Small workshops and builders of CNC routers and light mills need a motor spindle that takes standard ER25 collets and bolts flat to the machine's vertical slide, nose down. They cut aluminium, plastics, wood and some steel, in long runs at both low and high speed. Their machines have no coolant circuit and no compressed air, and the shop air carries fine chips, some of them conductive. An inverter on the machine drives the motor. The control needs a winding over-temperature signal and a speed signal.

This is a premium tool: cost matters, but accuracy and bearing life come first.

| Item | Target or limit |
|---|---|
| Volume | 300 a year |
| Continuous shaft power | at least 3.5 kW |
| Continuous torque | at least 2.8 Nm, from low speed to 10,000 rpm |
| Top speed | at least 22,000 rpm |
| Supply | inverter, three-phase 400 V, 10 A at most; 24 V DC, 2 A at most |
| Cable | one, ending in a nine-pole M17 plug: three phases, earth, five signals |
| Cutting force at the nose | 500 N radial; 500 N axial, either way |
| Room | 130 mm wide, 340 mm long, 165 mm out from the slide with the connector |
| Mass | 12 kg at most, for one person to mount |
| Tool interface | ISO 15488 ER25 seat; slim nut M30 x 1 |
| Slide, bolted from behind | four M8 on 90 x 100 mm; two 6 mm pins 64 mm apart, level with the pattern's centre |
| Slide, screwed from the front | the same, but the pins 20 mm above the pattern's centre |
| Protection | IP20; no chips on live parts |
| Outer surface | 70 °C at most in a 30 °C shop |

# The design

**What the brief asks of the shaft and motor**

I aim for 3.2 Nm to 12,000 rpm, which is 3.2 × 2π × 200 = 4.0 kW, and a top speed of 25,000 rpm. Full torque at low speed means full copper loss at low speed, so cooling can't depend on shaft speed. Conductive chips mean that cooling air can't touch the winding.

The worst bending comes from 500 N sideways at the nose tip. With the front bearings centred 52 mm from the tip and the rear one at 214 mm, the rear bearing sees 500 × 52 / 162 = 160 N and the front pair 660 N.

**Choices that set the layout**

| Choice | Taken | Alternative | Why it loses |
|---|---|---|---|
| Motor | Induction, copper cage | Permanent magnets | Wound for 400 V at 12,000 rpm, it generates about 830 V at 25,000 rpm if the inverter drops out |
| Poles | Four | Two | The iron behind the slots must double from 5.6 to 11 mm, adding 11 mm to the diameter |
| Air drive | Separate 24 V fan | Fan on the shaft | Sized for 12,000 rpm, it gives a quarter of the flow at 3,000 rpm, with the same copper loss |
| Air path | Fins round a closed motor | Air through the motor | Puts conductive dust on 400 V windings |
| Nose seal | Labyrinth | Rubber lip | 35 mm at 25,000 rpm rubs at 46 m/s |

**Fitting the motor inside its own heat sink**

The rotor is 48 mm in diameter and 80 mm long. At 3.2 Nm the mean shear on its surface is 3.2 / (2π × 0.024² × 0.08) = 11 kPa. The air gap is 0.3 mm a side. With 0.7 T in the gap, the iron behind the slots carries 0.7 × 48.6 / 4 / 5.6 = 1.5 T.

The stator is shrunk into an extruded aluminium tube with 72 outer fins. The channels are 2.5 mm wide at the root and 160 mm long, too slender to mill into the housing. Together they pass about 960 mm², the narrowest point of the air path. At 15 l/s the air moves at 16 m/s and warms by 400 / (1.2 × 1005 × 0.015) = 22 K for an estimated 400 W of losses. The fins stop 6 mm short of each end, so air spreads to every channel.

Air enters the top grille, passes round a closed room for the rear bearing and leads, runs down the fins and leaves by four slots round the nose. Two O-rings, squeezed from 2 to 1.5 mm, and a bonded foot close the motor off.

**Holding the nose still while the shaft grows**

Two 35 × 55 × 10 hybrid angular contact bearings sit back to back with a 14 mm spacer. Their 25° contact angle widens the effective spread to 24 + 45 × tan 25° = 45 mm. Face to face, it would shrink to 3 mm.

With 240 N of preload the pair lifts off at about 2.83 × 240 = 680 N. Thrust and rear springs add up to 626 N.

The rear bearing rides in a sleeve with 0.008 mm of play over a 24 mm guide. Six springs push it with 21 N each. If the shaft warms 50 K ahead of the housing, it grows 162 × 12e-6 × 50 = 0.1 mm; the sleeve has 1 mm each way.

The bearing seats are steel. An aluminium bore of 55 mm, 35 K warmer, would open 0.02 mm more than the bearing ring.

**Reaching four screws behind a wide body**

Screws on a 90 mm pattern with 15 mm washers can be reached straight from the front only if the body is under 75 mm wide. The heat sink alone is 100 mm. So the mounting face has keyholes, and 12 mm holes slanted at 25° lead a ball-end key from the sides to the screw heads. The housing slides down 16 mm until it hangs on the two pins; then the screws are tightened. A second set of M8 threads, 16 mm deep, serves slides bolted from behind.

At 15 Nm each screw clamps about 15 / (0.2 × 0.008) = 9.4 kN. A 500 N pull at the nose, levered about the upper screws, puts 500 × 184 / 100 / 2 = 460 N on each lower one.

**Materials and processes at 300 a year**

Casting dies don't pay at this volume. An extrusion die and a lamination tool do, because the 72 channels and the 400 sheets in each core would be slow to cut one by one.

| Pieces | Material | Process | What it asks of the shape |
|---|---|---|---|
| Main housing, rear housing, cap | Aluminium 6061-T6 | Milled, anodised | Flat facets, large inside radii |
| Heat sink | Aluminium 6063-T6 | Extruded, sawn, turned | Short fins, round roots |
| Front seat, rear seat, front cover | Steel C45 | Turned, milled, fits ground | Fits ground in one holding |
| Shaft | Nitriding steel 31CrMoV9 | Turned, nitrided, ground | Relief grooves at shoulders |
| Stator and rotor cores | Electrical steel NO20 | Stamped from one strip | Rotor disc fits in the stator bore |
| Rotor bars; end rings | Copper ETP; CuCr1Zr | Sawn; turned; brazed | 0.1 mm play for filler |
| Balance rings | Brass C360 | Turned | Bore and hub in one chucking |
| Spacers, sliding sleeve | Bearing steel 100Cr6 | Turned, hardened, ground | Even sections |
| Locknuts; target ring | 42CrMo4; C45 | Turned, drilled or milled | Stock drill sizes |
| Slot liners, wedges | Aramid paper | Cut, hot folded | One thickness each |
| Winding | Copper | Wound, impregnated | Room for the heads |
| Preload springs | Spring steel | Coiled | Clear of solid |
| Sensor holder | Aluminium 6061-T6 | Turned, milled | Round, with two flats |

Bought: bearings, labyrinth, fan, connector, 130 °C thermistor, speed sensor, O-rings, grommets, a guide pin and fasteners. The five signal poles carry two thermistor leads, 24 V, 0 V and speed; fan and sensor share the supply.

**Order of assembly**

1. Braze the cage, slip the balance rings in cold, heat the pack, shrink it on the shaft and balance it.
2. Fit front bearings, spacers, labyrinth and locknut.
3. Line, wind, wedge and impregnate the stator; shrink the heat sink on it. Bond this into the main housing and lock it with a set screw.
4. Bond in the front seat and insert the shaft. Measure the bearing stack, grind the front cover's spigot to suit and fit it.
5. Shrink in the rear seat; add springs, sleeve, bearing, target ring and locknut. Trim the balance in the locknuts.
6. Fit the sensor. Draw the leads out through the rear housing, crimp them, fit the connector and screw the housing down. Plug in the fan and close with the cap that carries it.

**Check against the brief**

| Target | Verdict |
|---|---|
| 300 a year | The processes above are chosen for it; hours per spindle still to be worked out |
| 3.5 kW; 2.8 Nm | 4.0 kW and 3.2 Nm by design; heat run to be tested |
| 22,000 rpm | Designed for 25,000, where bearing mean diameter times speed is 1.13 million; to be tested |
| 10 A; 2 A | 8.4 A by design, to be tested; 24 V side 1.52 A with the present fan, to be checked with the sealed one |
| One M17 cable | Met, nine poles, with the over-temperature and speed signals among them |
| 500 N radial | Shaft strength met: 160 N × 129 mm gives 16 MPa at the 23.4 mm groove by the rotor, under 50 MPa even with a notch factor of 3, against a fatigue limit of about 400 MPa; nose stiffness, runout and bearing life to be worked out and tested |
| 500 N axial | Inward not shown yet, even alone: 626 N against 680 N fails if the fitted preload is under 626 / 2.83 = 221 N, so that must be measured and the inner spacer ground shorter if it is low. Outward met, as the springs help: 500 - 126 = 374 N against 680 N. Together with the full radial load to be worked out and tested |
| Room | Met: 114 of 130 mm wide, 306 of 340 long, 148.5 of 165 out |
| 12 kg | Met: the pieces add up to an estimated 10.7 kg, though that is 1 kg over the 9.7 kg that I set myself |
| ER25, M30 x 1 | Met: seat with a 25 mm mouth and 8° a side, thread 14 mm long |
| Both slides | Met: threads and keyholes each on 90 x 100 mm; pins 64 mm apart, level with the threads' centre and 20 mm above the keyholes' |
| IP20, chips | IP20 met: grille slots 5 mm, outlets 6 mm, where 12.5 mm is the limit. Chips: met for the 400 V parts, which lie in the closed motor, the closed room and the connector; missed for the 24 V fan and its plug, which sit in the air stream. Before release they must give way to a fan with sealed windings and electronics and a sealed plug; its air flow, current, price and room under the cap are still to be checked |
| 70 °C | Estimated 35 K rise, so 65 °C; to be tested |
| Cost | Not costed; parts and work must be priced before release |

The weak spots are mine to own:

- The axial margin is only 8%, and stays open until the fitted preload is measured. More preload would widen it but heat the bearings, and preload already climbs to an estimated 390 N when the shaft runs 5 K warmer.
- Each front cover is ground to its own bearing stack, also when bearings are replaced.
- The air is unfiltered, so the fins and the fan's plug need regular blowing out, with a hand blower where there is no compressed air. The model below still has the unsealed fan and plug.
- Nothing but the inverter's ramp stops the shaft. If the inverter drops out, the cutter coasts. The guard against that is part of the machine, so the spindle's manual forbids running without one that stays locked, even without power, until the shaft has run down from 25,000 rpm. That time is still to be measured before release, and goes into the manual; the spindle itself can't enforce the guard.
- Shanks over 16 mm must end inside the collet.

design.py (build123d, millimetres) builds the pieces and their assembly, and ends with product, the parts list, where each made piece names the folder of its shop programs. Its other words: bodies: what moves as one, the first standing still; joins: how the copies of a body hold; joints: a tree, each at 0 in the pose drawn; after: joints that move first; stops: copies that meet at the end of a range; springs: their two ends; order: each copy with the way it comes from, and how far; show: about six seconds of the product at work; stands: false if it is held, hung or bolted down; mounted: what a wall, door or bench holds; along: threaded on before the wire is fixed; part_of: the larger machine; in_place: wound, tied or threaded where it sits; yearly: how many are made in a year; spec: the ratings, loads, sizes and flows of such a product; harnesses: wires and cables with their ends, holds and runs, cut to length. Part 1 of 2:

FILE: design.py
"""Air-cooled 4 kW motor spindle with an ER25 collet nose. It hangs nose down; the mounting face looks to -x."""
from math import cos, hypot, radians, sin, sqrt, tan

from build123d import *


# Outside
WIDTH = 114
HALF = WIDTH / 2
BEVEL = 3  # chamfers, and the set-back of all pieces from the mounting face
NOSE_L, COVER_T, FLANGE_T, MAIN_L, REAR_L, CAP_T = 19.5, 5.5, 7, 198, 66, 10
FACET_LOW, FACET_SEAM = 37.5, 14.5  # corner cut at the two ends of the main housing
HEEL_H = 20
FLANGE_D, FLANGE_FACE_D, FLANGE_CONE_H = 121, 100, 6.5
COVER_D, COVER_FACE_D, COVER_BEVEL = 87, 80, 1.5
COVER_PAD_W, COVER_PAD_R, COVER_LIP_T = 60, 6, 2.5

# Fixing to the machine; heights from the lower end of the main housing
KEY_D, KEY_ANGLE, KEY_X = 12, 25, -13.5  # slanted holes for a ball-end key
KEY_TRIM = 1  # taken off their feather edges
KEY_OVAL = (KEY_D / 2 / sin(radians(KEY_ANGLE)), KEY_D / 2 - 0.2)
KEY_ROWS = (52, 152)
KEYHOLE_Y, KEYHOLE_D, KEYHOLE_RUN = 45, 17, 16  # for ISO 4762 M8 with captive washers of 15, at 15 Nm
NECK_W, NECK_T, HEAD_W, HEAD_T = 9, 7, 16, 13
RAMP_L, RAMP_H = 5, 3.5  # leads a washer up behind the neck
KEY_DEPTH = (HALF - KEYHOLE_Y) / sin(radians(KEY_ANGLE)) + 1
MOUNT_HOLES = [(y, z) for y in (-KEYHOLE_Y, KEYHOLE_Y) for z in (72, 172)]  # M8 on 90 x 100
MOUNT_DEPTH = 16
DOWELS, DOWEL_D, DOWEL_DEPTH = [(-32, 122), (32, 122)], 6, 10  # H7 for ISO 2338 pins
DOWEL_ENTRY_D = 8  # the pins go in here as the screw heads go into the keyholes
DOWEL_SLOT_W = 6.5  # they run free in slots that leave the upper half of each reamed hole as their seat
DOWEL_RUN = KEYHOLE_RUN - sqrt(DOWEL_SLOT_W ** 2 - DOWEL_D ** 2) / 2

# Air path: 15 litres a second at 650 Pa take 400 W away, with the shell 35 K over the room
FLOOR_T, SINK_D, SINK_ROOT_D, SINK_BORE = 22, 100, 90, 84
FINS, FIN_T, CHANNEL_R, GALLERY_L = 72, 1.4, 0.8, 6
PORT_R, PORT_W, PORT_ANGLE = 46.8, 6, 64
ROOM_W, ROOM_R = 100, 28
ROOM_WALL = HALF - ROOM_W / 2
FAN_W, FAN_T, FAN_BORE, FAN_HUB, FAN_BASE, FAN_PITCH = 80, 38, 77, 36, 5, 71.5
HEADER, HEADER_Y, HEADER_Z, FAN_AMPS = (8, 10, 8), -14, 26, 1.5  # the fan's socket and the place of its mouth
GRILLE_T, GRILLE_W = 4, 5
GRILLE = [(21, 66), (28, 72), (35, 76)]  # radius and angle of the slots

# Motor: 3.3 Nm at 400 V and 400 Hz, with 0.7 T in the gap and 1.65 T in the stator iron
CORE_L, STATOR_D, ROTOR_D, ROTOR_BORE, AIR_GAP = 80, 86, 48, 25, 0.3
STATOR_BORE = ROTOR_D + 2 * AIR_GAP
SLOTS, TOOTH_W, SLOT_IN, SLOT_OUT, SLOT_MOUTH, SLOT_R = 24, 2.8, 25, 37.5, 1.8, 1
LINER_T, LINER_CUFF = 0.18, 3
WEDGE_T, WEDGE_R, WEDGE_LAP = 0.25, 0.3, 2.5  # a U that laps the inside of the liner
COIL_ID, COIL_OD, COIL_H = 55.5, 78, 18  # winding heads, 3 clear of all metal
BARS, BAR_D, BAR_R, SLIT_W = 18, 4, 21, 1.5  # brazed copper cage; a slit over each bar keeps the leakage flux low
RING_ID, RING_OD, RING_T = 35, 47.8, 8
BALANCE_D, BALANCE_T, BALANCE_L = 45, 5, 14  # rings that centre the cage; their rims are drilled to balance the rotor
PTC_D, PTC_L, PTC_R, PTC_WIRE, PTC_ANGLES = 3, 12, 33, 1.6, (60, 120, 180)  # one bead in each phase
LOCK_D, LOCK_L, LOCK_SUNK = 5, 12, 0.3  # set screw that keys and earths the heat sink to the housing
LOCK_R = HALF - LOCK_L - LOCK_SUNK  # floor of its seat in the heat sink
AMPS = 8.4

# Bearings to ISO 15 (bore, outside, width) with their shoulder diameters
FRONT_ID, FRONT_OD, FRONT_W, FRONT_INNER, FRONT_OUTER = 35, 55, 10, 41, 49.5  # 71907, a pair back to back
REAR_ID, REAR_OD, REAR_W, REAR_INNER, REAR_OUTER = 20, 42, 12, 26, 37  # 7004, spring-loaded in a sliding sleeve
BALL, RING_CHAMFER = 0.3, 0.6  # ball diameter over (outside - bore); corners of the outer rings
SEAL_W, SEAL_CREST, SEAL_GAP = 6, 44, 0.5
SPACER_L, LIP_T, HUB_D = 14, 3, 65
INNER_SPACER_L = SPACER_L + 0.004  # takes out what the journal's fit would add to that preload
FRONT_NUT_D, REAR_NUT_D, NUT_T = 48, 33, 8
NUT_SCREW_Z, SET_SCREW_L, SPANNER_D, SPANNER_DEPTH = 4.5, 6, 3, 4
TRIM_D, TRIM_DEPTH, TRIM_ANGLES = 3, 4, [a for a in range(0, 360, 30) if a % 90]
ARM_D, ARM_W, ARM_T, ARM_FILLET = 116, 12, 5, 9
SPIGOT_T, DECK_T, REAR_HUB_D, REAR_HUB_L = 4, 8, 56, 28
SLEEVE_D, SLEEVE_L, SLEEVE_LIP, SLEEVE_FLANGE_D, SLEEVE_FLANGE_T, FLOAT = 48, 29, 7, 62, 3, 1
UNDERCUT_D, UNDERCUT_W = REAR_OD + 0.8, 1.5
SPRING_D, SPRING_WIRE, SPRING_COILS, SPRING_FREE, SPRING_R = 5, 0.7, 5, 11, 28
POCKET_D, POCKET_DEPTH, PIN_D, PIN_L, PIN_HOLE = 5.5, 6.5, 3, 10, 3.6

# Closed room for the rear bearing and the leads, which the air passes round; heights from the seam
CHAMBER_D, ROOF_D, CEILING, ROOF_T, BRIDGE_W, WINDOW_R = 80, 88, 18, 2, 14, 3
ORING_ID, ORING_CORD, GROOVE_DEPTH, GROOVE_W, GROOVE_Z = 83, 2, 1.5, 2.7, -10.2  # squeezed by a quarter
LAND, ROOF = ARM_T + GROOVE_DEPTH, CEILING + ROOF_T

# Fits on the diameter
STATOR_SHRINK, ROTOR_SHRINK, BALANCE_SHRINK, SPIGOT_SHRINK = 0.12, 0.03, 0.05, 0.04  # all still tight at full load
SLIP, CLOSE, BAR_PLAY, BOND = 0.03, 0.008, 0.1, 0.04  # a close fit is ground to suit its measured mate
JOURNAL_FIT = 0.002  # over the bore that is marked on each bearing
FRONT_JOURNAL, REAR_JOURNAL, ROTOR_SEAT = FRONT_ID + JOURNAL_FIT, REAR_ID + JOURNAL_FIT, ROTOR_BORE + ROTOR_SHRINK
SINK_SWELL = 0.11  # by which the stator widens the heat sink
NIP = 0.02  # by which the cover's spigot, ground to suit the measured stack, clamps the outer rings
STACK_SHORT = 0.6  # the most by which bearings and labyrinth together are narrower than drawn

# Nose: ER25 seat to ISO 15488, ER25M thread M30x1
NOSE_D, NOSE_THREAD_L, FINE_PITCH = 30, 14, 1
CONE_D, CONE_ANGLE, CONE_L = 25, 8, 29
CONE_END_D = CONE_D - 2 * CONE_L * tan(radians(CONE_ANGLE))
SHANK_D, SHANK_L = 16.5, 55  # room for shanks to 16; those to 20 end inside their collet
FLATS, FLATS_Z, FLATS_L, FLATS_R = 27, NOSE_THREAD_L, 6, 0.5  # for the spanner 5 thick that comes with it
COLLAR_L, ROTOR_SHOULDER, REAR_SHOULDER = 6, 32, 24
RELIEF_R, RELIEF_DEPTH, RELIEF_OFF = 1, 0.8, 1.1  # radius, depth, middle from a shoulder
CENTRE_D = 5  # 60 degree centre hole at the rear end
CENTRE_DEPTH = CENTRE_D / 2 / tan(radians(30))

# Speed sensor and leads
TARGET_D, TARGET_FLATS, TARGET_L, TARGET_T = 36, 30, 18, 5
SENSOR_D, SENSOR_PITCH, SENSOR_L, SENSOR_GAP = 5, 0.5, 15, 0.5
GUARD_BORE, GUARD_D, HOLDER_T, HOLDER_W, HOLDER_FLATS_H = TARGET_D + 2, 46, 2, 44, 15
MOTOR_GROMMET, FAN_GROMMET = (4, 7, DECK_T), (1.8, 4, ROOF_T)  # bore, hole, length; the leads widen the bore
GROMMET_RIM, GROMMET_TIGHT, LUG_T = 1.5, 0.3, 0.8

# M17 connector
PLUG_H, PLUG_OUT, PLUG_AXIS = 15, 34.5, 22  # above the seam; projection; upright barrel from the wall
ELBOW_D, ELBOW_H, SWIVEL_W, SWIVEL_L, PLUG_FOOT = 18, 20.5, 21.6, 10, (12.5, 10, 2)
RIB_W, BOSS_X, BOSS_D, BOSS_H = 8, -7.5, 10, 15.5
BARREL_D, PLUG_THREAD = 15.5, (27, 32.5)
PLUG_BARREL = [(BARREL_D, ELBOW_H, 36.5), (18, 22, 24.5), (18, 26, PLUG_THREAD[0]), (17, *PLUG_THREAD)]  # diameter, from, to
PLUG_PITCH, PLUG_FLANGE_T = 16, 3.5  # square M17 flange and its four screws
DUCT_D, DUCT_H = 9.5, 13  # takes the leads from the flange to the closed room

# Metric screws: tap drill, clearance hole, head diameter, key
SCREWS = {2.5: (2.05, 2.9, 4.5, 2), 3: (2.5, 3.4, 5.5, 2.5), 4: (3.3, 4.5, 7, 3), 5: (4.2, 5.5, 8.5, 4), 6: (5, 6.6, 10, 5), 8: (6.8, 9, 13, 6)}
SUNK = 2.24  # ISO 10642 head over thread diameter
FLANGE_SUNK = 0.3  # the heads under the cover lie below its seat
WASHER, LOCK_WASHER = (4.3, 9, 0.8), (4.3, 7, 0.5)  # M4: bore, outside, thickness
M4_DEPTH, M6_DEPTH, M4_SEAT_D, REAR_SCREW_GRIP, CAP_SCREW_GRIP = 13, 15, 8, 40, 5.5

# Heights above the nose tip
FLANGE_Z = NOSE_L + COVER_T
MAIN_Z = FLANGE_Z + FLANGE_T
SEAM_Z = MAIN_Z + MAIN_L
CAP_Z = SEAM_Z + REAR_L
SEAL_Z, CORE_Z, REAR_BEARING_Z = 29, 98, 208
NUT_Z = SEAL_Z - NUT_T
SPACER_Z = SEAL_Z + SEAL_W + FRONT_W
FRONT_BEARING_Z = (SPACER_Z - FRONT_W, SPACER_Z + SPACER_L)
COLLAR_Z = FRONT_BEARING_Z[1] + FRONT_W
SINK_Z = MAIN_Z + FLOOR_T
ROTOR_Z, ROTOR_TOP = CORE_Z - BALANCE_L, CORE_Z + CORE_L + BALANCE_L
DECK_Z = SEAM_Z - SPIGOT_T
SLEEVE_Z = REAR_BEARING_Z - SLEEVE_LIP
TARGET_Z = REAR_BEARING_Z + REAR_W
REAR_NUT_Z = TARGET_Z + TARGET_L
SENSOR_Z = REAR_NUT_Z - TARGET_T / 2
LOCK_Z = CORE_Z + CORE_L / 2
COIL_TOP = CORE_Z + CORE_L + LINER_CUFF + COIL_H
FAN_Z = CAP_Z - FAN_T
PLUG_Z = SEAM_Z + PLUG_H
SHAFT_L = REAR_NUT_Z + NUT_T + 0.5
SINK_L = SEAM_Z - SPIGOT_T - SINK_Z - 0.5
SPRING_L = POCKET_DEPTH + FLOAT


def polar(radius, *angles):
    return [(radius * cos(radians(a)), radius * sin(radians(a))) for a in angles]


def corners(x, y):
    return [(x, y), (-x, y), (-x, -y), (x, -y)]


# Hole patterns
SIDES, DIAGONALS = (-1, 1), (45, 135, 225, 315)
COVER_SCREWS = polar(35, 60, 90, 120, 240, 270, 300)
FLANGE_SCREWS = polar(42, *DIAGONALS)
ARM_SCREWS = polar(54, *DIAGONALS)
REAR_SCREWS = corners(45.5, 45.5)
CAP_SCREWS = corners(36, 51)
FAN_SCREWS = corners(FAN_PITCH / 2, FAN_PITCH / 2)
PLUG_SCREWS = corners(PLUG_PITCH / 2, PLUG_PITCH / 2)
BAR_HOLES = polar(BAR_R, *range(0, 360, 360 // BARS))
SPRINGS = polar(SPRING_R, *range(0, 360, 60))
DECK_R = (SLEEVE_FLANGE_D + CHAMBER_D) / 4
[PIN], [EARTH, GROMMET], [LEADS] = polar(SPRING_R, 150), polar(DECK_R, 170, 200), polar(PTC_R, 210)
HOLDER_SCREWS = polar(DECK_R, 90, 270)
BEADS = polar(PTC_R, *PTC_ANGLES)
FAN_LEAD = ((FAN_W + ROOM_W) / 4, 0)
MOUNT_FACE = Plane.YZ.offset(-HALF)
PLUG_FACE = Plane((HALF, 0, PLUG_H), (0, 1, 0), (1, 0, 0))


def section(*points):
    """Half section of a round piece through (diameter, height) points."""
    with BuildSketch(Plane.XZ) as half:
        Polygon(*[(d / 2, z) for d, z in points], align=None)
    return half.sketch


def band(inner, outer, length, start=0):
    """Half section of a plain ring."""
    return section((inner, start), (outer, start), (outer, start + length), (inner, start + length))


def reliefs(centres):
    """Half section of relief grooves, each given by the diameter that it lies in and its middle."""
    with BuildSketch(Plane.XZ) as grooves:
        with Locations([(d / 2 - RELIEF_DEPTH + RELIEF_R, z) for d, z in centres]):
            Circle(RELIEF_R)
    return grooves.sketch


def facet(sx, sy, cut, cut_above, height):
    """Plane that takes `cut` off a corner at z = 0 and `cut_above` at `height`; it looks outward."""
    return Plane((sx * (HALF - cut), sy * HALF, 0), z_dir=(sx, sy, (cut_above - cut) / height))


def outline(front, back=0):
    """Section of the pieces that stand back from the mounting face, with their corner cuts."""
    rear = [(back - HALF, HALF), (BEVEL - HALF, HALF - back + BEVEL)] if back else [(BEVEL - HALF, HALF)]
    half = [(HALF, HALF - front), (HALF - front, HALF), *rear]
    return half + [(x, -y) for x, y in reversed(half)]


def arc_slots(radius, angle, width):
    """Four curved slots round the axis."""
    with BuildSketch() as slots:
        with BuildLine(mode=Mode.PRIVATE):
            middle = CenterArc((0, 0), radius, -angle / 2, angle)
        with PolarLocations(0, 4):
            SlotArc(middle, width)
    return slots.sketch


def blind_hole(d, depth, drill):
    """Tapped or reamed hole down from z = 0; its drill goes half a diameter further."""
    end = depth + d / 2
    with BuildPart() as hole:
        revolve(section((0, 0), (0, -end), (drill, -end), (drill, -depth), (d, -depth), (d, 0)))
    return hole.part


def gap_corners(count, tooth, start, end):
    """The gap between two of `count` parallel-sided teeth or fins, from the radius `start` to `end`."""
    lean = radians(180 / count)
    flank = [(x, x * tan(lean) - tooth / 2 / cos(lean)) for x in (start, end)]
    return [(x, -y) for x, y in flank] + flank[::-1]


def keyhole_ramp():
    """Lead-in behind the neck of a keyhole whose mouth lies at y = 0, z = 0."""
    with BuildPart() as ramp:
        with BuildSketch(MOUNT_FACE.offset(NECK_T - RAMP_H)):
            Circle(HEAD_W / 2)
        extrude(amount=hypot(RAMP_H, RAMP_L), dir=(RAMP_H, 0, RAMP_L))
        with BuildSketch(Plane.XZ):
            with Locations((NECK_T - HALF, 0)):
                Polygon((-RAMP_H, 0), (0, 0), (0, RAMP_L), align=None)
        extrude(amount=HEAD_W / 2, both=True)
    return ramp.part


def lock_hole(d, base):
    """Hole from the mounting face to the lock screw's tip, in a piece that begins at the height `base`"""
    with BuildPart() as hole:
        with BuildSketch(MOUNT_FACE):
            with Locations((0, LOCK_Z - base)):
                Circle(d / 2)
        extrude(amount=HALF - LOCK_R)
    return hole.part


MAIN_FACETS = [facet(1, s, FACET_LOW, FACET_SEAM, MAIN_L) for s in SIDES] + [facet(-1, s, FACET_LOW, 0, HEEL_H) for s in SIDES]
MAIN_BEVELS = [Plane((BEVEL - HALF, 0, z), z_dir=(-1, 0, s)) for z, s in ((0, -1), (MAIN_L, 1))]
REAR_FACETS = [facet(1, s, FACET_SEAM, BEVEL, REAR_L) for s in SIDES]
KEY_MOUTHS = [Plane((KEY_X, s * HALF, z), z_dir=(*polar(1, s * KEY_ANGLE)[0], 0)) for s in SIDES for z in KEY_ROWS]
KEYHOLES = [(s * KEYHOLE_Y, z) for s in SIDES for z in KEY_ROWS]


def make_main_housing():
    m4, m6, m8 = (blind_hole(d, depth, SCREWS[d][0]) for d, depth in ((4, M4_DEPTH), (6, M6_DEPTH), (8, MOUNT_DEPTH)))
    dowel, ramp = blind_hole(DOWEL_D, DOWEL_DEPTH, DOWEL_D - 0.2), keyhole_ramp()
    with BuildPart() as housing:
        Box(WIDTH, WIDTH, MAIN_L, align=(Align.CENTER, Align.CENTER, Align.MIN))
        for plane in MAIN_FACETS + MAIN_BEVELS:
            split(bisect_by=plane, keep=Keep.BOTTOM)
        # Bores for the heat sink and the front seat, the lock screw's thread, and air ports through the floor
        with Locations((0, 0, MAIN_L)):
            Hole(SINK_D / 2, MAIN_L - FLOOR_T)
        Hole(HUB_D / 2)
        add(lock_hole(LOCK_D, MAIN_Z), mode=Mode.SUBTRACT)
        extrude(arc_slots(PORT_R, PORT_ANGLE, PORT_W), FLOOR_T, dir=(0, 0, 1), mode=Mode.SUBTRACT)
        # Keyholes that hang on the heads of the fixing screws
        for start, depth, width in ((0, NECK_T, NECK_W), (NECK_T, HEAD_T, HEAD_W)):
            with BuildSketch(MOUNT_FACE.offset(start)):
                with Locations([(y, z - KEYHOLE_RUN / 2) for y, z in KEYHOLES]):
                    SlotCenterToCenter(KEYHOLE_RUN, width, rotation=90)
            extrude(amount=depth, mode=Mode.SUBTRACT)
        with BuildSketch(MOUNT_FACE):
            with Locations([(y, z - KEYHOLE_RUN) for y, z in KEYHOLES]):
                Circle(KEYHOLE_D / 2)
        extrude(amount=NECK_T + HEAD_T, mode=Mode.SUBTRACT)
        with Locations([(0, y, z - KEYHOLE_RUN) for y, z in KEYHOLES]):
            add(ramp, mode=Mode.SUBTRACT)
        with Locations(KEY_MOUTHS):
            Hole(KEY_D / 2, KEY_DEPTH)
        with BuildSketch(*[Plane.XZ.offset(s * HALF) for s in SIDES]):
            with Locations([(KEY_X - KEY_TRIM, z) for z in KEY_ROWS]):
                Ellipse(*KEY_OVAL)
        extrude(amount=KEY_TRIM / 2, both=True, mode=Mode.SUBTRACT)
        # Threads and dowel holes
        for hole, places in ((m8, MOUNT_HOLES), (dowel, DOWELS)):
            with Locations([(-HALF, y, z) for y, z in places]):
                add(hole, rotation=(0, -90, 0), mode=Mode.SUBTRACT)
        # The dowel holes run on downward, so that the housing slides down its keyholes until it hangs on both pins
        with BuildSketch(MOUNT_FACE):
            with Locations([(y, z - KEYHOLE_RUN + DOWEL_RUN / 2) for y, z in DOWELS]):
                SlotCenterToCenter(DOWEL_RUN, DOWEL_SLOT_W, rotation=90)
            with Locations([(y, z - KEYHOLE_RUN) for y, z in DOWELS]):
                Circle(DOWEL_ENTRY_D / 2)
        extrude(amount=DOWEL_DEPTH, mode=Mode.SUBTRACT)
        with Locations(FLANGE_SCREWS):
            add(m6, rotation=(180, 0, 0), mode=Mode.SUBTRACT)
        with Locations([(x, y, MAIN_L) for x, y in ARM_SCREWS + REAR_SCREWS]):
            add(m4, mode=Mode.SUBTRACT)
    return housing.part


def windows():
    """Air passes the closed room at the four corners; bridges between them carry its roof."""
    with BuildSketch() as gaps:
        RectangleRounded(ROOM_W, ROOM_W, ROOM_R)
        Circle(ROOF_D / 2, mode=Mode.SUBTRACT)
        for angle in (0, 90):
            Rectangle(WIDTH, BRIDGE_W, rotation=angle, mode=Mode.SUBTRACT)
        fillet([v for v in gaps.vertices() if min(abs(v.X), abs(v.Y)) < BRIDGE_W], WINDOW_R)
    return gaps.sketch


def make_rear_housing():
    m4, plug_thread = blind_hole(4, M4_DEPTH, SCREWS[4][0]), blind_hole(2.5, ROOM_WALL, SCREWS[2.5][0])
    with BuildPart() as housing:
        with BuildSketch():
            Polygon(*outline(BEVEL), align=None)
            RectangleRounded(ROOM_W, ROOM_W, ROOM_R, mode=Mode.SUBTRACT)
        extrude(amount=REAR_L)
        # Roof of the closed room
        with BuildSketch(Plane.XY.offset(LAND)):
            Polygon(*outline(BEVEL), align=None)
            add(windows(), mode=Mode.SUBTRACT)
        extrude(amount=ROOF - LAND)
        revolve(band(0, CHAMBER_D, CEILING), mode=Mode.SUBTRACT)
        for plane in REAR_FACETS:
            split(bisect_by=plane, keep=Keep.BOTTOM)
        with Locations([(x, y, REAR_L) for x, y in REAR_SCREWS]):
            CounterBoreHole(SCREWS[4][1] / 2, M4_SEAT_D / 2, REAR_L - REAR_SCREW_GRIP)
        with Locations([(x, y, REAR_L) for x, y in CAP_SCREWS]):
            add(m4, mode=Mode.SUBTRACT)
        with Locations((HALF, 0, DUCT_H)), Locations(Rot(Y=90)):
            Hole(DUCT_D / 2, HALF - DECK_R)
        with Locations((*FAN_LEAD, ROOF)):
            Hole(FAN_GROMMET[1] / 2, ROOF - DUCT_H)
        with Locations(PLUG_FACE), Locations(PLUG_SCREWS):
            add(plug_thread, mode=Mode.SUBTRACT)
    return housing.part


def make_cap():
    with BuildPart() as cap:
        with BuildSketch():
            Polygon(*outline(BEVEL), align=None)
        extrude(amount=CAP_T)
        # Chamfers on the front, the back and the two corner cuts
        for face in [f for f in cap.faces() if abs(f.normal_at().X) > 0.5]:
            edge = face.center() + (0, 0, CAP_T / 2 - BEVEL)
            split(bisect_by=Plane(edge, z_dir=face.normal_at() + (0, 0, 1)), keep=Keep.BOTTOM)
        # Air inlet
        Hole(FAN_BORE / 2, CAP_T - GRILLE_T)
        for radius, angle in GRILLE:
            extrude(arc_slots(radius, angle, GRILLE_W), CAP_T, dir=(0, 0, 1), mode=Mode.SUBTRACT)
        with Locations([(x, y, CAP_T) for x, y in CAP_SCREWS]):
            CounterBoreHole(SCREWS[4][1] / 2, M4_SEAT_D / 2, CAP_T - CAP_SCREW_GRIP)
        with Locations(FAN_SCREWS):
            Hole(4 / 2)
    return cap.part


SEAT_DEPTH = COLLAR_Z - FLANGE_Z
SEAT_L = SEAT_DEPTH + LIP_T
FLANGE_CONE = [(FLANGE_FACE_D, 0), (FLANGE_D, FLANGE_CONE_H)]
SEAT_HUB = [(FLANGE_D, FLANGE_T), (HUB_D - SLIP, FLANGE_T), (HUB_D - SLIP, SEAT_L - 1), (HUB_D - 2, SEAT_L)]
SEAT_BORE = [(FRONT_OUTER, SEAT_L), (FRONT_OUTER, SEAT_DEPTH), (FRONT_OD, SEAT_DEPTH), (FRONT_OD, 1), (FRONT_OD + 1, 0)]


def make_front_seat():
    with BuildPart() as seat:
        revolve(section(*FLANGE_CONE, *SEAT_HUB, *SEAT_BORE))
        with BuildSketch():
            Polygon(*outline(FACET_LOW, FACET_LOW), align=None)
        extrude(amount=SEAT_L, mode=Mode.INTERSECT)
        extrude(arc_slots(PORT_R, PORT_ANGLE, PORT_W), FLANGE_T, dir=(0, 0, 1), mode=Mode.SUBTRACT)
        with Locations([Pos(p) * Rot(X=180) for p in FLANGE_SCREWS]):
            CounterSinkHole(SCREWS[6][1] / 2, 6 * SUNK / 2 + FLANGE_SUNK, counter_sink_angle=90)
        with Locations(COVER_SCREWS):
            Hole(4 / 2)
    return seat.part


COVER_L = SEAL_Z - NOSE_L + NIP
COVER_RIM = [(COVER_FACE_D, 0), (COVER_D, COVER_BEVEL)]
COVER_SPIGOT = [(COVER_D, COVER_T), (FRONT_OD - 0.1, COVER_T), (FRONT_OD - 0.1, COVER_L - 0.5), (FRONT_OD - 1, COVER_L)]
COVER_BORE = [(FRONT_NUT_D + 1, COVER_L), (FRONT_NUT_D + 1, 0)]


def cover_pad():
    """Outline of the cover's thick part."""
    with BuildSketch() as pad:
        Circle(COVER_D / 2)
        Rectangle(COVER_PAD_W, WIDTH, mode=Mode.INTERSECT)
        fillet(pad.vertices(), COVER_PAD_R)
    return pad.sketch


def make_front_cover():
    with BuildPart() as cover:
        revolve(section(*COVER_RIM, *COVER_SPIGOT, *COVER_BORE))
        # The rim is a thin lip at the front and the back
        with BuildSketch(Plane.XY.offset(COVER_LIP_T)):
            Rectangle(WIDTH, WIDTH)
            add(cover_pad(), mode=Mode.SUBTRACT)
        extrude(amount=COVER_T, mode=Mode.SUBTRACT)
        with Locations([Pos(p) * Rot(X=180) for p in COVER_SCREWS]):
            CounterSinkHole(SCREWS[4][1] / 2, 4 * SUNK / 2, counter_sink_angle=90)
    return cover.part


SHAFT_FRONT = [(NOSE_D - 2, 0), (NOSE_D, 1), (NOSE_D, FLATS_Z + FLATS_L), (FRONT_ID, NUT_Z + 0.2),
               (FRONT_ID, SEAL_Z - 0.5), (FRONT_JOURNAL, SEAL_Z + 0.5), (FRONT_JOURNAL, COLLAR_Z), (FRONT_INNER, COLLAR_Z)]
SHAFT_REAR = [(FRONT_INNER, COLLAR_Z + COLLAR_L), (ROTOR_SHOULDER, COLLAR_Z + 2 * COLLAR_L), (ROTOR_SHOULDER, ROTOR_Z),
              (ROTOR_SEAT, ROTOR_Z), (ROTOR_SEAT, ROTOR_TOP), (REAR_SHOULDER, ROTOR_TOP + 1.5),
              (REAR_SHOULDER, REAR_BEARING_Z), (REAR_JOURNAL, REAR_BEARING_Z), (REAR_JOURNAL, REAR_NUT_Z - 0.5), (REAR_ID, REAR_NUT_Z + 0.5),
              (REAR_ID, SHAFT_L - 0.7), (REAR_ID - 1.4, SHAFT_L)]
# Thread and grinding reliefs; the nuts can follow rings that are narrower than drawn
FRONT_RELIEFS = [(FRONT_ID, SEAL_Z), (FRONT_ID, COLLAR_Z - RELIEF_OFF)]
REAR_RELIEFS = [(REAR_ID, REAR_NUT_Z), (REAR_ID, REAR_BEARING_Z + RELIEF_OFF), (ROTOR_BORE, ROTOR_Z + RELIEF_OFF)]


def make_shaft():
    with BuildPart() as shaft:
        revolve(section(*SHAFT_FRONT, *SHAFT_REAR, (CENTRE_D, SHAFT_L), (0, SHAFT_L - CENTRE_DEPTH),
                        (0, SHANK_L + 3), (SHANK_D, SHANK_L), (SHANK_D, CONE_L), (CONE_END_D, CONE_L), (CONE_D, 0)))
        revolve(reliefs(FRONT_RELIEFS + REAR_RELIEFS), mode=Mode.SUBTRACT)
        with BuildSketch(Plane.YZ):
            with Locations((0, FLATS_Z + FLATS_L / 2)), GridLocations(FLATS + FLATS_L, 0, 2, 1):
                RectangleRounded(FLATS_L, FLATS_L, FLATS_R)
        extrude(amount=NOSE_D, both=True, mode=Mode.SUBTRACT)
    return shaft.part


def make_locknut(thread, face, outside):
    """Bears on z = 0. Two opposed set screws lock it, two holes take a pin spanner,
    and tapped ones take the grub screws that trim the balance of the finished spindle"""
    trim = blind_hole(TRIM_D, TRIM_DEPTH, SCREWS[TRIM_D][0])
    with BuildPart() as nut:
        revolve(section((thread, 0), *nut_rim(face, outside), (thread, NUT_T)))
        with Locations(Pos(Z=NUT_SCREW_Z) * Rot(Y=90)):
            Hole(4 / 2)
        with Locations([(x, y, NUT_T) for x, y in nut_holes(thread, outside)]):
            Hole(SPANNER_D / 2, SPANNER_DEPTH)
        with Locations([(x, y, NUT_T) for x, y in nut_holes(thread, outside, TRIM_ANGLES)]):
            add(trim, mode=Mode.SUBTRACT)
    return nut.part


def nut_rim(face, outside):
    return [(face, 0), (face, 0.5), (outside - 0.6, 0.5), (outside, 0.8), (outside, NUT_T - 0.3), (outside - 0.6, NUT_T)]


def nut_holes(thread, outside, angles=(90, 270)):
    return polar((thread + outside) / 4, *angles)


def make_front_locknut():
    return make_locknut(FRONT_ID, FRONT_INNER, FRONT_NUT_D)


def make_rear_locknut():
    return make_locknut(REAR_ID, REAR_INNER, REAR_NUT_D)


def make_tube(inner, outer, length):
    with BuildPart() as tube:
        revolve(band(inner, outer, length))
    return tube.part


def make_inner_spacer():
    return make_tube(FRONT_JOURNAL + CLOSE, FRONT_INNER, INNER_SPACER_L)


def make_outer_spacer():
    return make_tube(FRONT_OUTER, FRONT_OD - SLIP, SPACER_L)


def sink_profile(outside):
    """Extruded section: a tube with air channels between its fins. A fin lies under the lock screw."""
    with BuildSketch() as channel:
        Polygon(*gap_corners(FINS, FIN_T, SINK_ROOT_D / 2, outside), align=None)
        fillet(channel.vertices().group_by(Axis.X)[0], CHANNEL_R)
    with BuildSketch() as profile:
        Circle(outside / 2)
        Circle(SINK_BORE / 2, mode=Mode.SUBTRACT)
        with PolarLocations(0, FINS, 180 / FINS):
            add(channel.sketch, mode=Mode.SUBTRACT)
    return profile.sketch


# The fins stop short of both ends, so that air spreads round to every channel. Shrunk on the stator, the heat sink slides
# into the cold housing and is bonded there, so that the mounting face and the bores stay true
SINK_STEP, GALLERY_D, FREE_D, BONDED_D = CORE_Z - SINK_Z, SINK_ROOT_D - 0.5, SINK_D - 0.5, SINK_D - BOND - SINK_SWELL
SINK_LOW = [(GALLERY_D, 0), (GALLERY_D, GALLERY_L), (FREE_D, GALLERY_L), (FREE_D, SINK_STEP - 1), (BONDED_D, SINK_STEP)]
SINK_HIGH = [(BONDED_D, SINK_STEP + CORE_L), (FREE_D, SINK_STEP + CORE_L + 1), (FREE_D, SINK_L - GALLERY_L),
             (GALLERY_D, SINK_L - GALLERY_L), (GALLERY_D, SINK_L)]
SINK_INSIDE = [(STATOR_D + 1.2, SINK_L), (STATOR_D, SINK_L - 2), (STATOR_D, SINK_STEP), (SINK_BORE, SINK_STEP)]


def make_heat_sink():
    with BuildPart() as sink:
        extrude(sink_profile(SINK_D + 2), SINK_L)
        revolve(section((0, 0), *SINK_LOW, *SINK_HIGH, *SINK_INSIDE, (0, SINK_STEP)), mode=Mode.INTERSECT)
        add(lock_hole(SCREWS[LOCK_D][1], SINK_Z), mode=Mode.SUBTRACT)
    return sink.part


def slot_corners(start, inset=0):
    """A stator slot from the radius `start` outward, `inset` from the iron."""
    return gap_corners(SLOTS, TOOTH_W + 2 * inset, start, SLOT_OUT - inset)


def slot(start, inset=0, top_radius=0):
    with BuildSketch() as room:
        Polygon(*slot_corners(start, inset), align=None)
        fillet(room.vertices().group_by(Axis.X)[-1], SLOT_R - inset)
        if top_radius:
            fillet(room.vertices().group_by(Axis.X)[0], top_radius)
    return room.sketch


def make_stator_core(stock=0):
    room = slot(SLOT_IN)
    with BuildPart() as core:
        with BuildSketch():
            Circle((STATOR_D + STATOR_SHRINK) / 2 + stock)
            Circle(STATOR_BORE / 2, mode=Mode.SUBTRACT)
            with PolarLocations(0, SLOTS):
                add(room, mode=Mode.SUBTRACT)
            with PolarLocations(SLOT_IN, SLOTS):
                Rectangle(2 * SLOT_MOUTH, SLOT_MOUTH, mode=Mode.SUBTRACT)
        extrude(amount=CORE_L)
    return core.part


LINER_L = CORE_L + 2 * LINER_CUFF
IN_WEDGE, PAST_WEDGE = (SLOT_IN + WEDGE_T, LINER_T + WEDGE_T, WEDGE_R), (SLOT_IN + WEDGE_LAP, LINER_T)


def make_slot_liner():
    with BuildPart() as liner:
        with BuildSketch():
            add(slot(SLOT_IN))
            add(slot(SLOT_IN, LINER_T), mode=Mode.SUBTRACT)
        extrude(amount=LINER_L)
    return liner.part


def make_slot_wedge():
    with BuildPart() as wedge:
        with BuildSketch():
            add(slot(SLOT_IN, LINER_T, WEDGE_R + WEDGE_T))
            add([slot(*IN_WEDGE), slot(*PAST_WEDGE)], mode=Mode.SUBTRACT)
        extrude(amount=LINER_L)
    return wedge.part


def make_winding():
    """Three phases in star, four poles: the coil sides and the two heads, drawn as the room that they fill"""
    side = slot(*IN_WEDGE) + slot(*PAST_WEDGE)
    with BuildPart() as winding:
        with BuildSketch():
            with PolarLocations(0, SLOTS):
                add(side)
        extrude(amount=LINER_L)
        with BuildSketch(Plane.XZ):
            with Locations((COIL_ID / 2, -COIL_H), (COIL_ID / 2, LINER_L)):
                RectangleRounded((COIL_OD - COIL_ID) / 2, COIL_H, 2, align=Align.MIN)
        revolve()
        with Locations([(x, y, LINER_L + COIL_H) for x, y in BEADS]):
            Hole((PTC_D + 0.1) / 2, PTC_L)
    return winding.part


def make_rotor_core(stock=0):
    with BuildPart() as core:
        revolve(band(ROTOR_BORE - 2 * stock, ROTOR_D + 2 * stock, CORE_L))
        with Locations(BAR_HOLES):
            Hole((BAR_D + BAR_PLAY) / 2)
        with PolarLocations(ROTOR_D / 2, BARS):
            Box(BAR_D, SLIT_W, 2 * CORE_L, mode=Mode.SUBTRACT)
    return core.part


def make_rotor_bar():
    return make_tube(0, BAR_D, CORE_L + 2 * RING_T)


def make_end_ring():
    with BuildPart() as ring:
        revolve(band(RING_ID, RING_OD, RING_T))
        with Locations(BAR_HOLES):
            Hole((BAR_D + BAR_PLAY) / 2)
    return ring.part


BALANCE_BORE, BALANCE_HUB = ROTOR_SEAT - BALANCE_SHRINK, RING_ID - SLIP
BALANCE_OUTSIDE = [(RING_ID - 1, 0), (BALANCE_HUB, 1), (BALANCE_HUB, BALANCE_L - BALANCE_T), (BALANCE_D, BALANCE_L - BALANCE_T), (BALANCE_D, BALANCE_L)]


def make_balance_ring():
    with BuildPart() as ring:
        revolve(section(*BALANCE_OUTSIDE, (BALANCE_BORE, BALANCE_L), (BALANCE_BORE, 0)))
    return ring.part


def spider():
    """Outline of the rear seat: a lid over the motor, and four arms between which the air passes."""
    with BuildSketch() as shape:
        Circle(SINK_ROOT_D / 2)
        for angle in DIAGONALS[:2]:
            Rectangle(ARM_D + 2, ARM_W, rotation=angle)
        fillet([v for v in shape.vertices() if Vector(v).length < SINK_D / 2], ARM_FILLET)
    return shape.sketch


SPIGOT_D, LID_D, LID_Z, RIM_H = SINK_D + SPIGOT_SHRINK, STATOR_D - 0.2, -SPIGOT_T - DECK_T, LAND - 0.2
SPIDER_UNDER = [(REAR_HUB_D - 1, -REAR_HUB_L), (REAR_HUB_D, 0.5 - REAR_HUB_L), (REAR_HUB_D, LID_Z), (LID_D - 1, LID_Z), (LID_D, LID_Z + 0.5),
                (LID_D, -SPIGOT_T), (SINK_D - 0.5, -SPIGOT_T), (SPIGOT_D, 0.5 - SPIGOT_T), (SPIGOT_D, 0), (ARM_D, 0)]
SPIDER_TOP = [(ARM_D, ARM_T), (ORING_ID, ARM_T), (ORING_ID, RIM_H)]
SPIDER_CUP = [(CHAMBER_D, RIM_H), (CHAMBER_D, -SPIGOT_T), (SLEEVE_D, -SPIGOT_T)]


def make_rear_seat():
    """One O-ring seals it in the heat sink, and one round its rim against the roof"""
    with BuildPart() as seat:
        revolve(section(*SPIDER_UNDER, *SPIDER_TOP, *SPIDER_CUP, (SLEEVE_D, -REAR_HUB_L)))
        revolve(band(ORING_ID, STATOR_D, GROOVE_W, GROOVE_Z), mode=Mode.SUBTRACT)
        extrude(spider(), REAR_HUB_L, both=True, mode=Mode.INTERSECT)
        for places, d in ((ARM_SCREWS, SCREWS[4][1]), (HOLDER_SCREWS, 3), ([EARTH], 4), ([GROMMET], MOTOR_GROMMET[1])):
            with Locations(places):
                Hole(d / 2)
        for places, d in ((SPRINGS, POCKET_D), ([PIN], PIN_D)):
            with Locations([(x, y, -SPIGOT_T) for x, y in places]):
                Hole(d / 2, POCKET_DEPTH)
    return seat.part


SLEEVE_NECK, GUIDE_D = SLEEVE_L - SLEEVE_FLANGE_T, SLEEVE_D - CLOSE
SLEEVE_OUTSIDE = [(SLEEVE_D - 1, 0), (GUIDE_D, 1), (GUIDE_D, SLEEVE_NECK), (SLEEVE_FLANGE_D, SLEEVE_NECK), (SLEEVE_FLANGE_D, SLEEVE_L)]
SLEEVE_BORE = [(REAR_OD + 1, SLEEVE_L), (REAR_OD, SLEEVE_L - 1), (REAR_OD, SLEEVE_LIP), (REAR_OUTER, SLEEVE_LIP), (REAR_OUTER, 0)]
SLEEVE_RELIEFS = [(GUIDE_D, SLEEVE_LIP - 2), (GUIDE_D, SLEEVE_NECK - RELIEF_OFF)]  # both are filled with grease


def make_sliding_sleeve():
    with BuildPart() as sleeve:
        revolve(section(*SLEEVE_OUTSIDE, *SLEEVE_BORE))
        revolve(reliefs(SLEEVE_RELIEFS), mode=Mode.SUBTRACT)
        revolve(band(REAR_OUTER, UNDERCUT_D, UNDERCUT_W, SLEEVE_LIP), mode=Mode.SUBTRACT)
        with Locations(PIN):
            Hole(PIN_HOLE / 2)
    return sleeve.part


def make_preload_spring():
    return make_tube(SPRING_D - 2 * SPRING_WIRE, SPRING_D, SPRING_L)


TARGET_BORE = REAR_JOURNAL + CLOSE
TARGET_OUTSIDE = [(REAR_INNER, 0), (REAR_INNER, TARGET_L - TARGET_T), (TARGET_D, TARGET_L - TARGET_T), (TARGET_D, TARGET_L)]


def make_target_ring():
    with BuildPart() as ring:
        revolve(section(*TARGET_OUTSIDE, (TARGET_BORE, TARGET_L), (TARGET_BORE, 0)))
        Box(2 * TARGET_D, TARGET_FLATS, 2 * TARGET_L, mode=Mode.INTERSECT)  # two pulses a turn
    return ring.part


FOOT_D, FOOT_H, GUARD_H = CHAMBER_D - 0.1, SLEEVE_FLANGE_T + 2 * FLOAT, SPIGOT_T + CEILING - 0.5
HOLDER_H = FOOT_H + HOLDER_T
HOLDER_OUTSIDE = [(FOOT_D - 1, 0), (FOOT_D, 0.5), (FOOT_D, HOLDER_H), (GUARD_D, HOLDER_H), (GUARD_D, GUARD_H)]
HOLDER_INSIDE = [(GUARD_BORE, GUARD_H), (GUARD_BORE, FOOT_H), (SLEEVE_FLANGE_D + 1, FOOT_H), (SLEEVE_FLANGE_D + 1, 0)]


def make_sensor_holder():
    """Bridges the sleeve on two feet; its tube keeps the leads off the end of the shaft"""
    with BuildPart() as holder:
        revolve(section(*HOLDER_OUTSIDE, *HOLDER_INSIDE))
        with GridLocations(HOLDER_W + WIDTH, 0, 2, 1):
            Box(WIDTH, WIDTH, 2 * HOLDER_FLATS_H, mode=Mode.SUBTRACT)
        with Locations(HOLDER_SCREWS):
            Hole(SCREWS[3][1] / 2)
        with Locations(Pos(-GUARD_D / 2, 0, SENSOR_Z - DECK_Z) * Rot(Y=-90)):
            Hole(SENSOR_D / 2, GUARD_D / 2)
    return holder.part


# Bought parts

def make_inner_ring(bore, outside, width, shoulder):
    with BuildPart() as ring:
        revolve(band(bore, shoulder, width))
        with Locations((0, 0, width / 2)):
            Torus((bore + outside) / 4, BALL * (outside - bore) / 2 + 0.05, mode=Mode.SUBTRACT)
    return ring.part


def make_outer_ring(bore, outside, width, shoulder):
    """Balls and cage are drawn as one ring with it, and the seals are left out"""
    with BuildPart() as ring:
        revolve(band(shoulder, outside, width))
        chamfer(ring.edges().filter_by(GeomType.CIRCLE).group_by(SortBy.RADIUS)[-1], RING_CHAMFER)
        with Locations((0, 0, width / 2)):
            Torus((bore + outside) / 4, BALL * (outside - bore) / 2)
    return ring.part


def make_labyrinth_ring(seat, crest):
    with BuildPart() as ring:
        revolve(section((seat, SEAL_W), (seat, 0), *[(crest + 1.2 * (k % 2), k * SEAL_W / 10) for k in range(11)]))
    return ring.part


def make_connector():
    """Angled M17 receptacle, about the corner of its elbow; the flange lies toward -x and the mouth looks up."""
    wall, back, heel = Plane.YZ.offset(-PLUG_AXIS), PLUG_OUT - PLUG_AXIS, -SWIVEL_W / 2
    with BuildPart() as plug:
        # Square flange in which the elbow swivels, its corners sunk for the screws and bevelled toward the elbow, and its foot
        with BuildSketch(wall):
            RectangleRounded(SWIVEL_W, SWIVEL_W, (SWIVEL_W - PLUG_PITCH) / 2)
            with Locations(PLUG_SCREWS):
                Circle(SCREWS[2.5][1] / 2, mode=Mode.SUBTRACT)
        extrude(amount=SWIVEL_L)
        with BuildSketch(wall.offset(PLUG_FLANGE_T)):
            with GridLocations(SWIVEL_W, SWIVEL_W, 2, 2):
                RectangleRounded(10.4, 10.4, 2.4)
        extrude(amount=SWIVEL_L - PLUG_FLANGE_T, mode=Mode.SUBTRACT)
        with Locations(wall):
            Cone(SWIVEL_W / 2 + SWIVEL_L, SWIVEL_W / 2 - 0.4, SWIVEL_L, align=(Align.CENTER, Align.CENTER, Align.MIN), mode=Mode.INTERSECT)
        with Locations((-PLUG_AXIS, 0, heel)):
            Box(*PLUG_FOOT, align=(Align.MIN, Align.CENTER, Align.MIN))
        # Upright barrel: neck, seal groove, M17x1 thread with its bayonet flats, and mouth
        for d, low, high in PLUG_BARREL:
            revolve(band(0, d, high - low, low))
        with Locations((0, 0, PLUG_THREAD[0])), PolarLocations(BARREL_D / 2 + 0.1, 3, start_angle=35):
            Box(2, BARREL_D, BARREL_D, align=(Align.MIN, Align.CENTER, Align.MIN), mode=Mode.SUBTRACT)
        revolve(band(0, BARREL_D - 2, BARREL_D, PLUG_THREAD[0]), mode=Mode.SUBTRACT)
        with Locations([(x, y, PLUG_THREAD[0]) for x, y in polar(4.5, *range(0, 360, 40))]):
            Cylinder(0.5, 14)
        # Mitred elbow
        with BuildLine():
            Polyline(wall.origin, (0, 0, 0), (0, 0, ELBOW_H))
        with BuildSketch(wall):
            Circle(ELBOW_D / 2)
        sweep(transition=Transition.RIGHT)
        # Rib round the outside of the elbow, and the boss inside it
        with BuildSketch(Plane.XZ):
            Polygon((-PLUG_AXIS, heel), (back, heel), (back - 2, ELBOW_H), (heel, ELBOW_H), (heel, 0), align=None)
        extrude(amount=RIB_W / 2, both=True)
        with Locations((BOSS_X, 0)):
            Cylinder(BOSS_D / 2, BOSS_H, align=(Align.CENTER, Align.CENTER, Align.MIN))
    return plug.part


def make_fan_frame():
    with BuildPart() as frame:
        with BuildSketch():
            RectangleRounded(FAN_W, FAN_W, 4)
            Circle(FAN_BORE / 2, mode=Mode.SUBTRACT)
            with Locations(FAN_SCREWS):
                Circle(SCREWS[4][1] / 2, mode=Mode.SUBTRACT)
        extrude(amount=FAN_T)
        with BuildSketch():
            Circle(FAN_HUB / 2)
            Rectangle(FAN_W, 3)
            Rectangle(3, FAN_W)
        extrude(amount=FAN_BASE - 0.3)
        revolve(band(0, FAN_HUB - 4, FAN_T - FAN_BASE))
        with Locations((FAN_W / 2, HEADER_Y, HEADER_Z)):
            Box(*HEADER, align=(Align.MIN, Align.MAX, Align.CENTER))
    return frame.part


def make_fan_impeller():
    height = FAN_T - FAN_BASE - 2
    with BuildPart() as impeller:
        with Locations((0, 0, height / 2)), PolarLocations(26, 7):
            Box(20, 24, 1.2, rotation=(45, 0, 0))
        revolve(band(0, FAN_HUB, height))
        Hole(FAN_HUB / 2 - 1.9, height - 2.7)
    return impeller.part


def make_grommet(bore, hole, length):
    with BuildPart() as grommet:
        revolve(band(bore, hole + GROMMET_RIM, GROMMET_RIM))
        revolve(band(bore, hole + GROMMET_TIGHT, length, -length))
    return grommet.part


def make_thermistor():
    """Three beads in series; the wire between them lies on the winding head."""
    with BuildPart() as sensor:
        with BuildSketch(Plane.XZ.rotated((0, 0, PTC_ANGLES[0]))):
            with Locations((PTC_R, PTC_WIRE / 2 + 0.1)):
                Circle(PTC_WIRE / 2)
        revolve(revolution_arc=PTC_ANGLES[-1] - PTC_ANGLES[0])
        with Locations([(x, y, -PTC_L) for x, y in BEADS]):
            Cylinder(PTC_D / 2, PTC_L + 2, align=(Align.CENTER, Align.CENTER, Align.MIN))
    return sensor.part


def make_o_ring():
    with BuildPart() as ring:
        Torus((ORING_ID + ORING_CORD) / 2, ORING_CORD / 2)
    return ring.part


def make_screw(d, length, head="cap"):
    """Socket screw: ISO 4762 "cap", ISO 10642 "sunk" or ISO 4026 "none"."""
    top, key = (d, SCREWS[d][3]) if head == "cap" else (0, d / 2)
    with BuildPart() as screw:
        revolve(band(0, d, length, -length))
        if head == "cap":
            revolve(band(0, SCREWS[d][2], d))
        if head == "sunk":
            revolve(section((0, 0), (0, -d * SUNK / 2), (d * SUNK, 0)))
        with BuildSketch(Plane.XY.offset(top)):
            RegularPolygon(key / 2, 6, major_radius=False)
        extrude(amount=-d / 2, mode=Mode.SUBTRACT)
    return screw.part


def make_sensor_nut():
    with BuildPart() as nut:
        with BuildSketch():
            RegularPolygon(4, 6, major_radius=False)
            Circle(SENSOR_D / 2, mode=Mode.SUBTRACT)
        extrude(amount=2.5)
    return nut.part


def at(places, z, piece, flip=0):
    return [Pos(x, y, z) * Rot(X=flip) * piece for x, y in places]


def around(count, place, piece):
    return [Rot(Z=360 * k / count) * place * piece for k in range(count)]


def each(name, count, first=1):
    return [f"{name}-{first + k}" for k in range(count)]


def put(copies, way, travel):
    return {"put": copies if isinstance(copies, list) else [copies], "from": way, "travel": travel}

if __name__ == "__main__":
    front_inner = make_inner_ring(FRONT_ID, FRONT_OD, FRONT_W, FRONT_INNER)
    front_outer = make_outer_ring(FRONT_ID, FRONT_OD, FRONT_W, FRONT_OUTER)
    set_screw, plug_screw = make_screw(4, SET_SCREW_L, "none"), make_screw(2.5, 8)
    lock_washer, on_washer = make_tube(*LOCK_WASHER), Pos(Z=LOCK_WASHER[2])
    sensor_axis = Pos(Z=SENSOR_Z) * Rot(Y=-90) * Rot(Z=30)
    assembly = Compound(children=[
        Pos(Z=MAIN_Z) * make_main_housing(),  # Main housing-1
        Pos(Z=SEAM_Z) * make_rear_housing(),  # Rear housing-1
        Pos(Z=CAP_Z) * make_cap(),  # Cap-1
        Pos(Z=FLANGE_Z) * make_front_seat(),  # Front seat-1
        Pos(Z=NOSE_L) * make_front_cover(),  # Front cover-1
        Pos(Z=SINK_Z) * make_heat_sink(),  # Heat sink-1
        Pos(Z=CORE_Z) * make_stator_core(),  # Stator core-1
        *around(SLOTS, Pos(Z=CORE_Z - LINER_CUFF), make_slot_liner()),  # Slot liner
        *around(SLOTS, Pos(Z=CORE_Z - LINER_CUFF), make_slot_wedge()),  # Slot wedge
        Pos(Z=CORE_Z - LINER_CUFF) * make_winding(),  # Winding-1
        Pos(Z=COIL_TOP) * make_thermistor(),  # Thermistor-1
        Pos(LOCK_SUNK - HALF, 0, LOCK_Z) * Rot(Y=-90) * make_screw(LOCK_D, LOCK_L, "none"),  # Lock screw-1
        Rot(Z=90) * make_shaft(),  # Shaft-1
        Pos(Z=CORE_Z) * make_rotor_core(),  # Rotor core-1
        *at(BAR_HOLES, CORE_Z - RING_T, make_rotor_bar()),  # Rotor bar
        *[Pos(Z=z) * make_end_ring() for z in (CORE_Z - RING_T, CORE_Z + CORE_L)],  # End ring
        *[Pos(Z=z) * Rot(X=flip) * make_balance_ring() for z, flip in ((CORE_Z, 180), (CORE_Z + CORE_L, 0))],  # Balance ring
        *[Pos(Z=z) * front_inner for z in FRONT_BEARING_Z],  # Front bearing inner
        *[Pos(Z=z) * front_outer for z in FRONT_BEARING_Z],  # Front bearing outer
        Pos(Z=SPACER_Z) * make_inner_spacer(),  # Inner spacer-1
        Pos(Z=SPACER_Z) * make_outer_spacer(),  # Outer spacer-1
        Pos(Z=SEAL_Z) * make_labyrinth_ring(FRONT_ID, SEAL_CREST),  # Labyrinth inner-1
        Pos(Z=SEAL_Z) * make_labyrinth_ring(FRONT_OD, SEAL_CREST + 2 * SEAL_GAP),  # Labyrinth outer-1
        Pos(Z=SEAL_Z) * Rot(X=180) * make_front_locknut(),  # Front locknut-1
        Pos(Z=REAR_NUT_Z) * make_rear_locknut(),  # Rear locknut-1
        *around(2, Pos(FRONT_ID / 2 + SET_SCREW_L, 0, SEAL_Z - NUT_SCREW_Z) * Rot(Y=90), set_screw),  # Set screw
        *around(2, Pos(REAR_ID / 2 + SET_SCREW_L, 0, REAR_NUT_Z + NUT_SCREW_Z) * Rot(Y=90), set_screw),  # Set screw
        Pos(Z=SEAM_Z) * make_rear_seat(),  # Rear seat-1
        *[Pos(Z=SEAM_Z + z) * make_o_ring() for z in (GROOVE_Z + GROOVE_W / 2, ARM_T + GROOVE_DEPTH / 2)],  # O-ring
        Pos(Z=SLEEVE_Z) * make_sliding_sleeve(),  # Sliding sleeve-1
        *at(SPRINGS, DECK_Z - POCKET_DEPTH, make_preload_spring()),  # Preload spring
        Pos(*PIN, DECK_Z - POCKET_DEPTH) * make_tube(PIN_D - 1.2, PIN_D, PIN_L),  # Guide pin-1
        Pos(Z=REAR_BEARING_Z) * make_inner_ring(REAR_ID, REAR_OD, REAR_W, REAR_INNER),  # Rear bearing inner-1
        Pos(Z=REAR_BEARING_Z) * make_outer_ring(REAR_ID, REAR_OD, REAR_W, REAR_OUTER),  # Rear bearing outer-1
        Pos(Z=TARGET_Z) * make_target_ring(),  # Target ring-1
        Pos(Z=DECK_Z) * make_sensor_holder(),  # Sensor holder-1
        sensor_axis * Pos(Z=TARGET_D / 2 + SENSOR_GAP) * make_tube(0, SENSOR_D, SENSOR_L),  # Speed sensor-1
        sensor_axis * Pos(Z=HOLDER_W / 2) * make_sensor_nut(),  # Sensor nut-1
        Pos(*GROMMET, DECK_Z) * make_grommet(*MOTOR_GROMMET),  # Grommet-1
        Pos(*FAN_LEAD, SEAM_Z + ROOF) * make_grommet(*FAN_GROMMET),  # Fan grommet-1
        Pos(HALF + PLUG_AXIS, 0, PLUG_Z) * make_connector(),  # Connector-1
        Pos(Z=FAN_Z) * make_fan_frame(),  # Fan frame-1
        Pos(Z=FAN_Z + FAN_BASE) * make_fan_impeller(),  # Fan impeller-1
        *at(FLANGE_SCREWS, FLANGE_Z + FLANGE_SUNK, make_screw(6, 20, "sunk"), 180),  # Front seat screw
        *at(COVER_SCREWS, NOSE_L, make_screw(4, 12, "sunk"), 180),  # Cover screw
        *at(ARM_SCREWS, SEAM_Z + ARM_T, lock_washer),  # Lock washer
        *at(REAR_SCREWS, SEAM_Z + REAR_SCREW_GRIP, lock_washer),  # Lock washer
        *at(CAP_SCREWS, CAP_Z + CAP_SCREW_GRIP, lock_washer),  # Lock washer
        *at([EARTH], DECK_Z + LUG_T, lock_washer),  # Lock washer
        *at(ARM_SCREWS, SEAM_Z + ARM_T, on_washer * make_screw(4, 16)),  # Rear seat screw
        *at(REAR_SCREWS, SEAM_Z + REAR_SCREW_GRIP, on_washer * make_screw(4, 50)),  # Housing screw
        *at(CAP_SCREWS, CAP_Z + CAP_SCREW_GRIP, on_washer * make_screw(4, 16)),  # Cap screw
        *at(FAN_SCREWS, FAN_Z, make_tube(*WASHER), 180),  # Fan washer
        *at(FAN_SCREWS, FAN_Z - WASHER[2], make_screw(4, 45), 180),  # Fan screw
        *at(HOLDER_SCREWS, DECK_Z + HOLDER_H, make_screw(3, 12)),  # Holder screw
        Pos(*EARTH, DECK_Z + LUG_T) * on_washer * make_screw(4, 8),  # Earth screw-1
        *[Pos(HALF + PLUG_FLANGE_T, y, PLUG_Z + z) * Rot(Y=90) * plug_screw for y, z in PLUG_SCREWS],  # Connector screw
    ])

UP, DOWN = [0, 0, 1], [0, 0, -1]
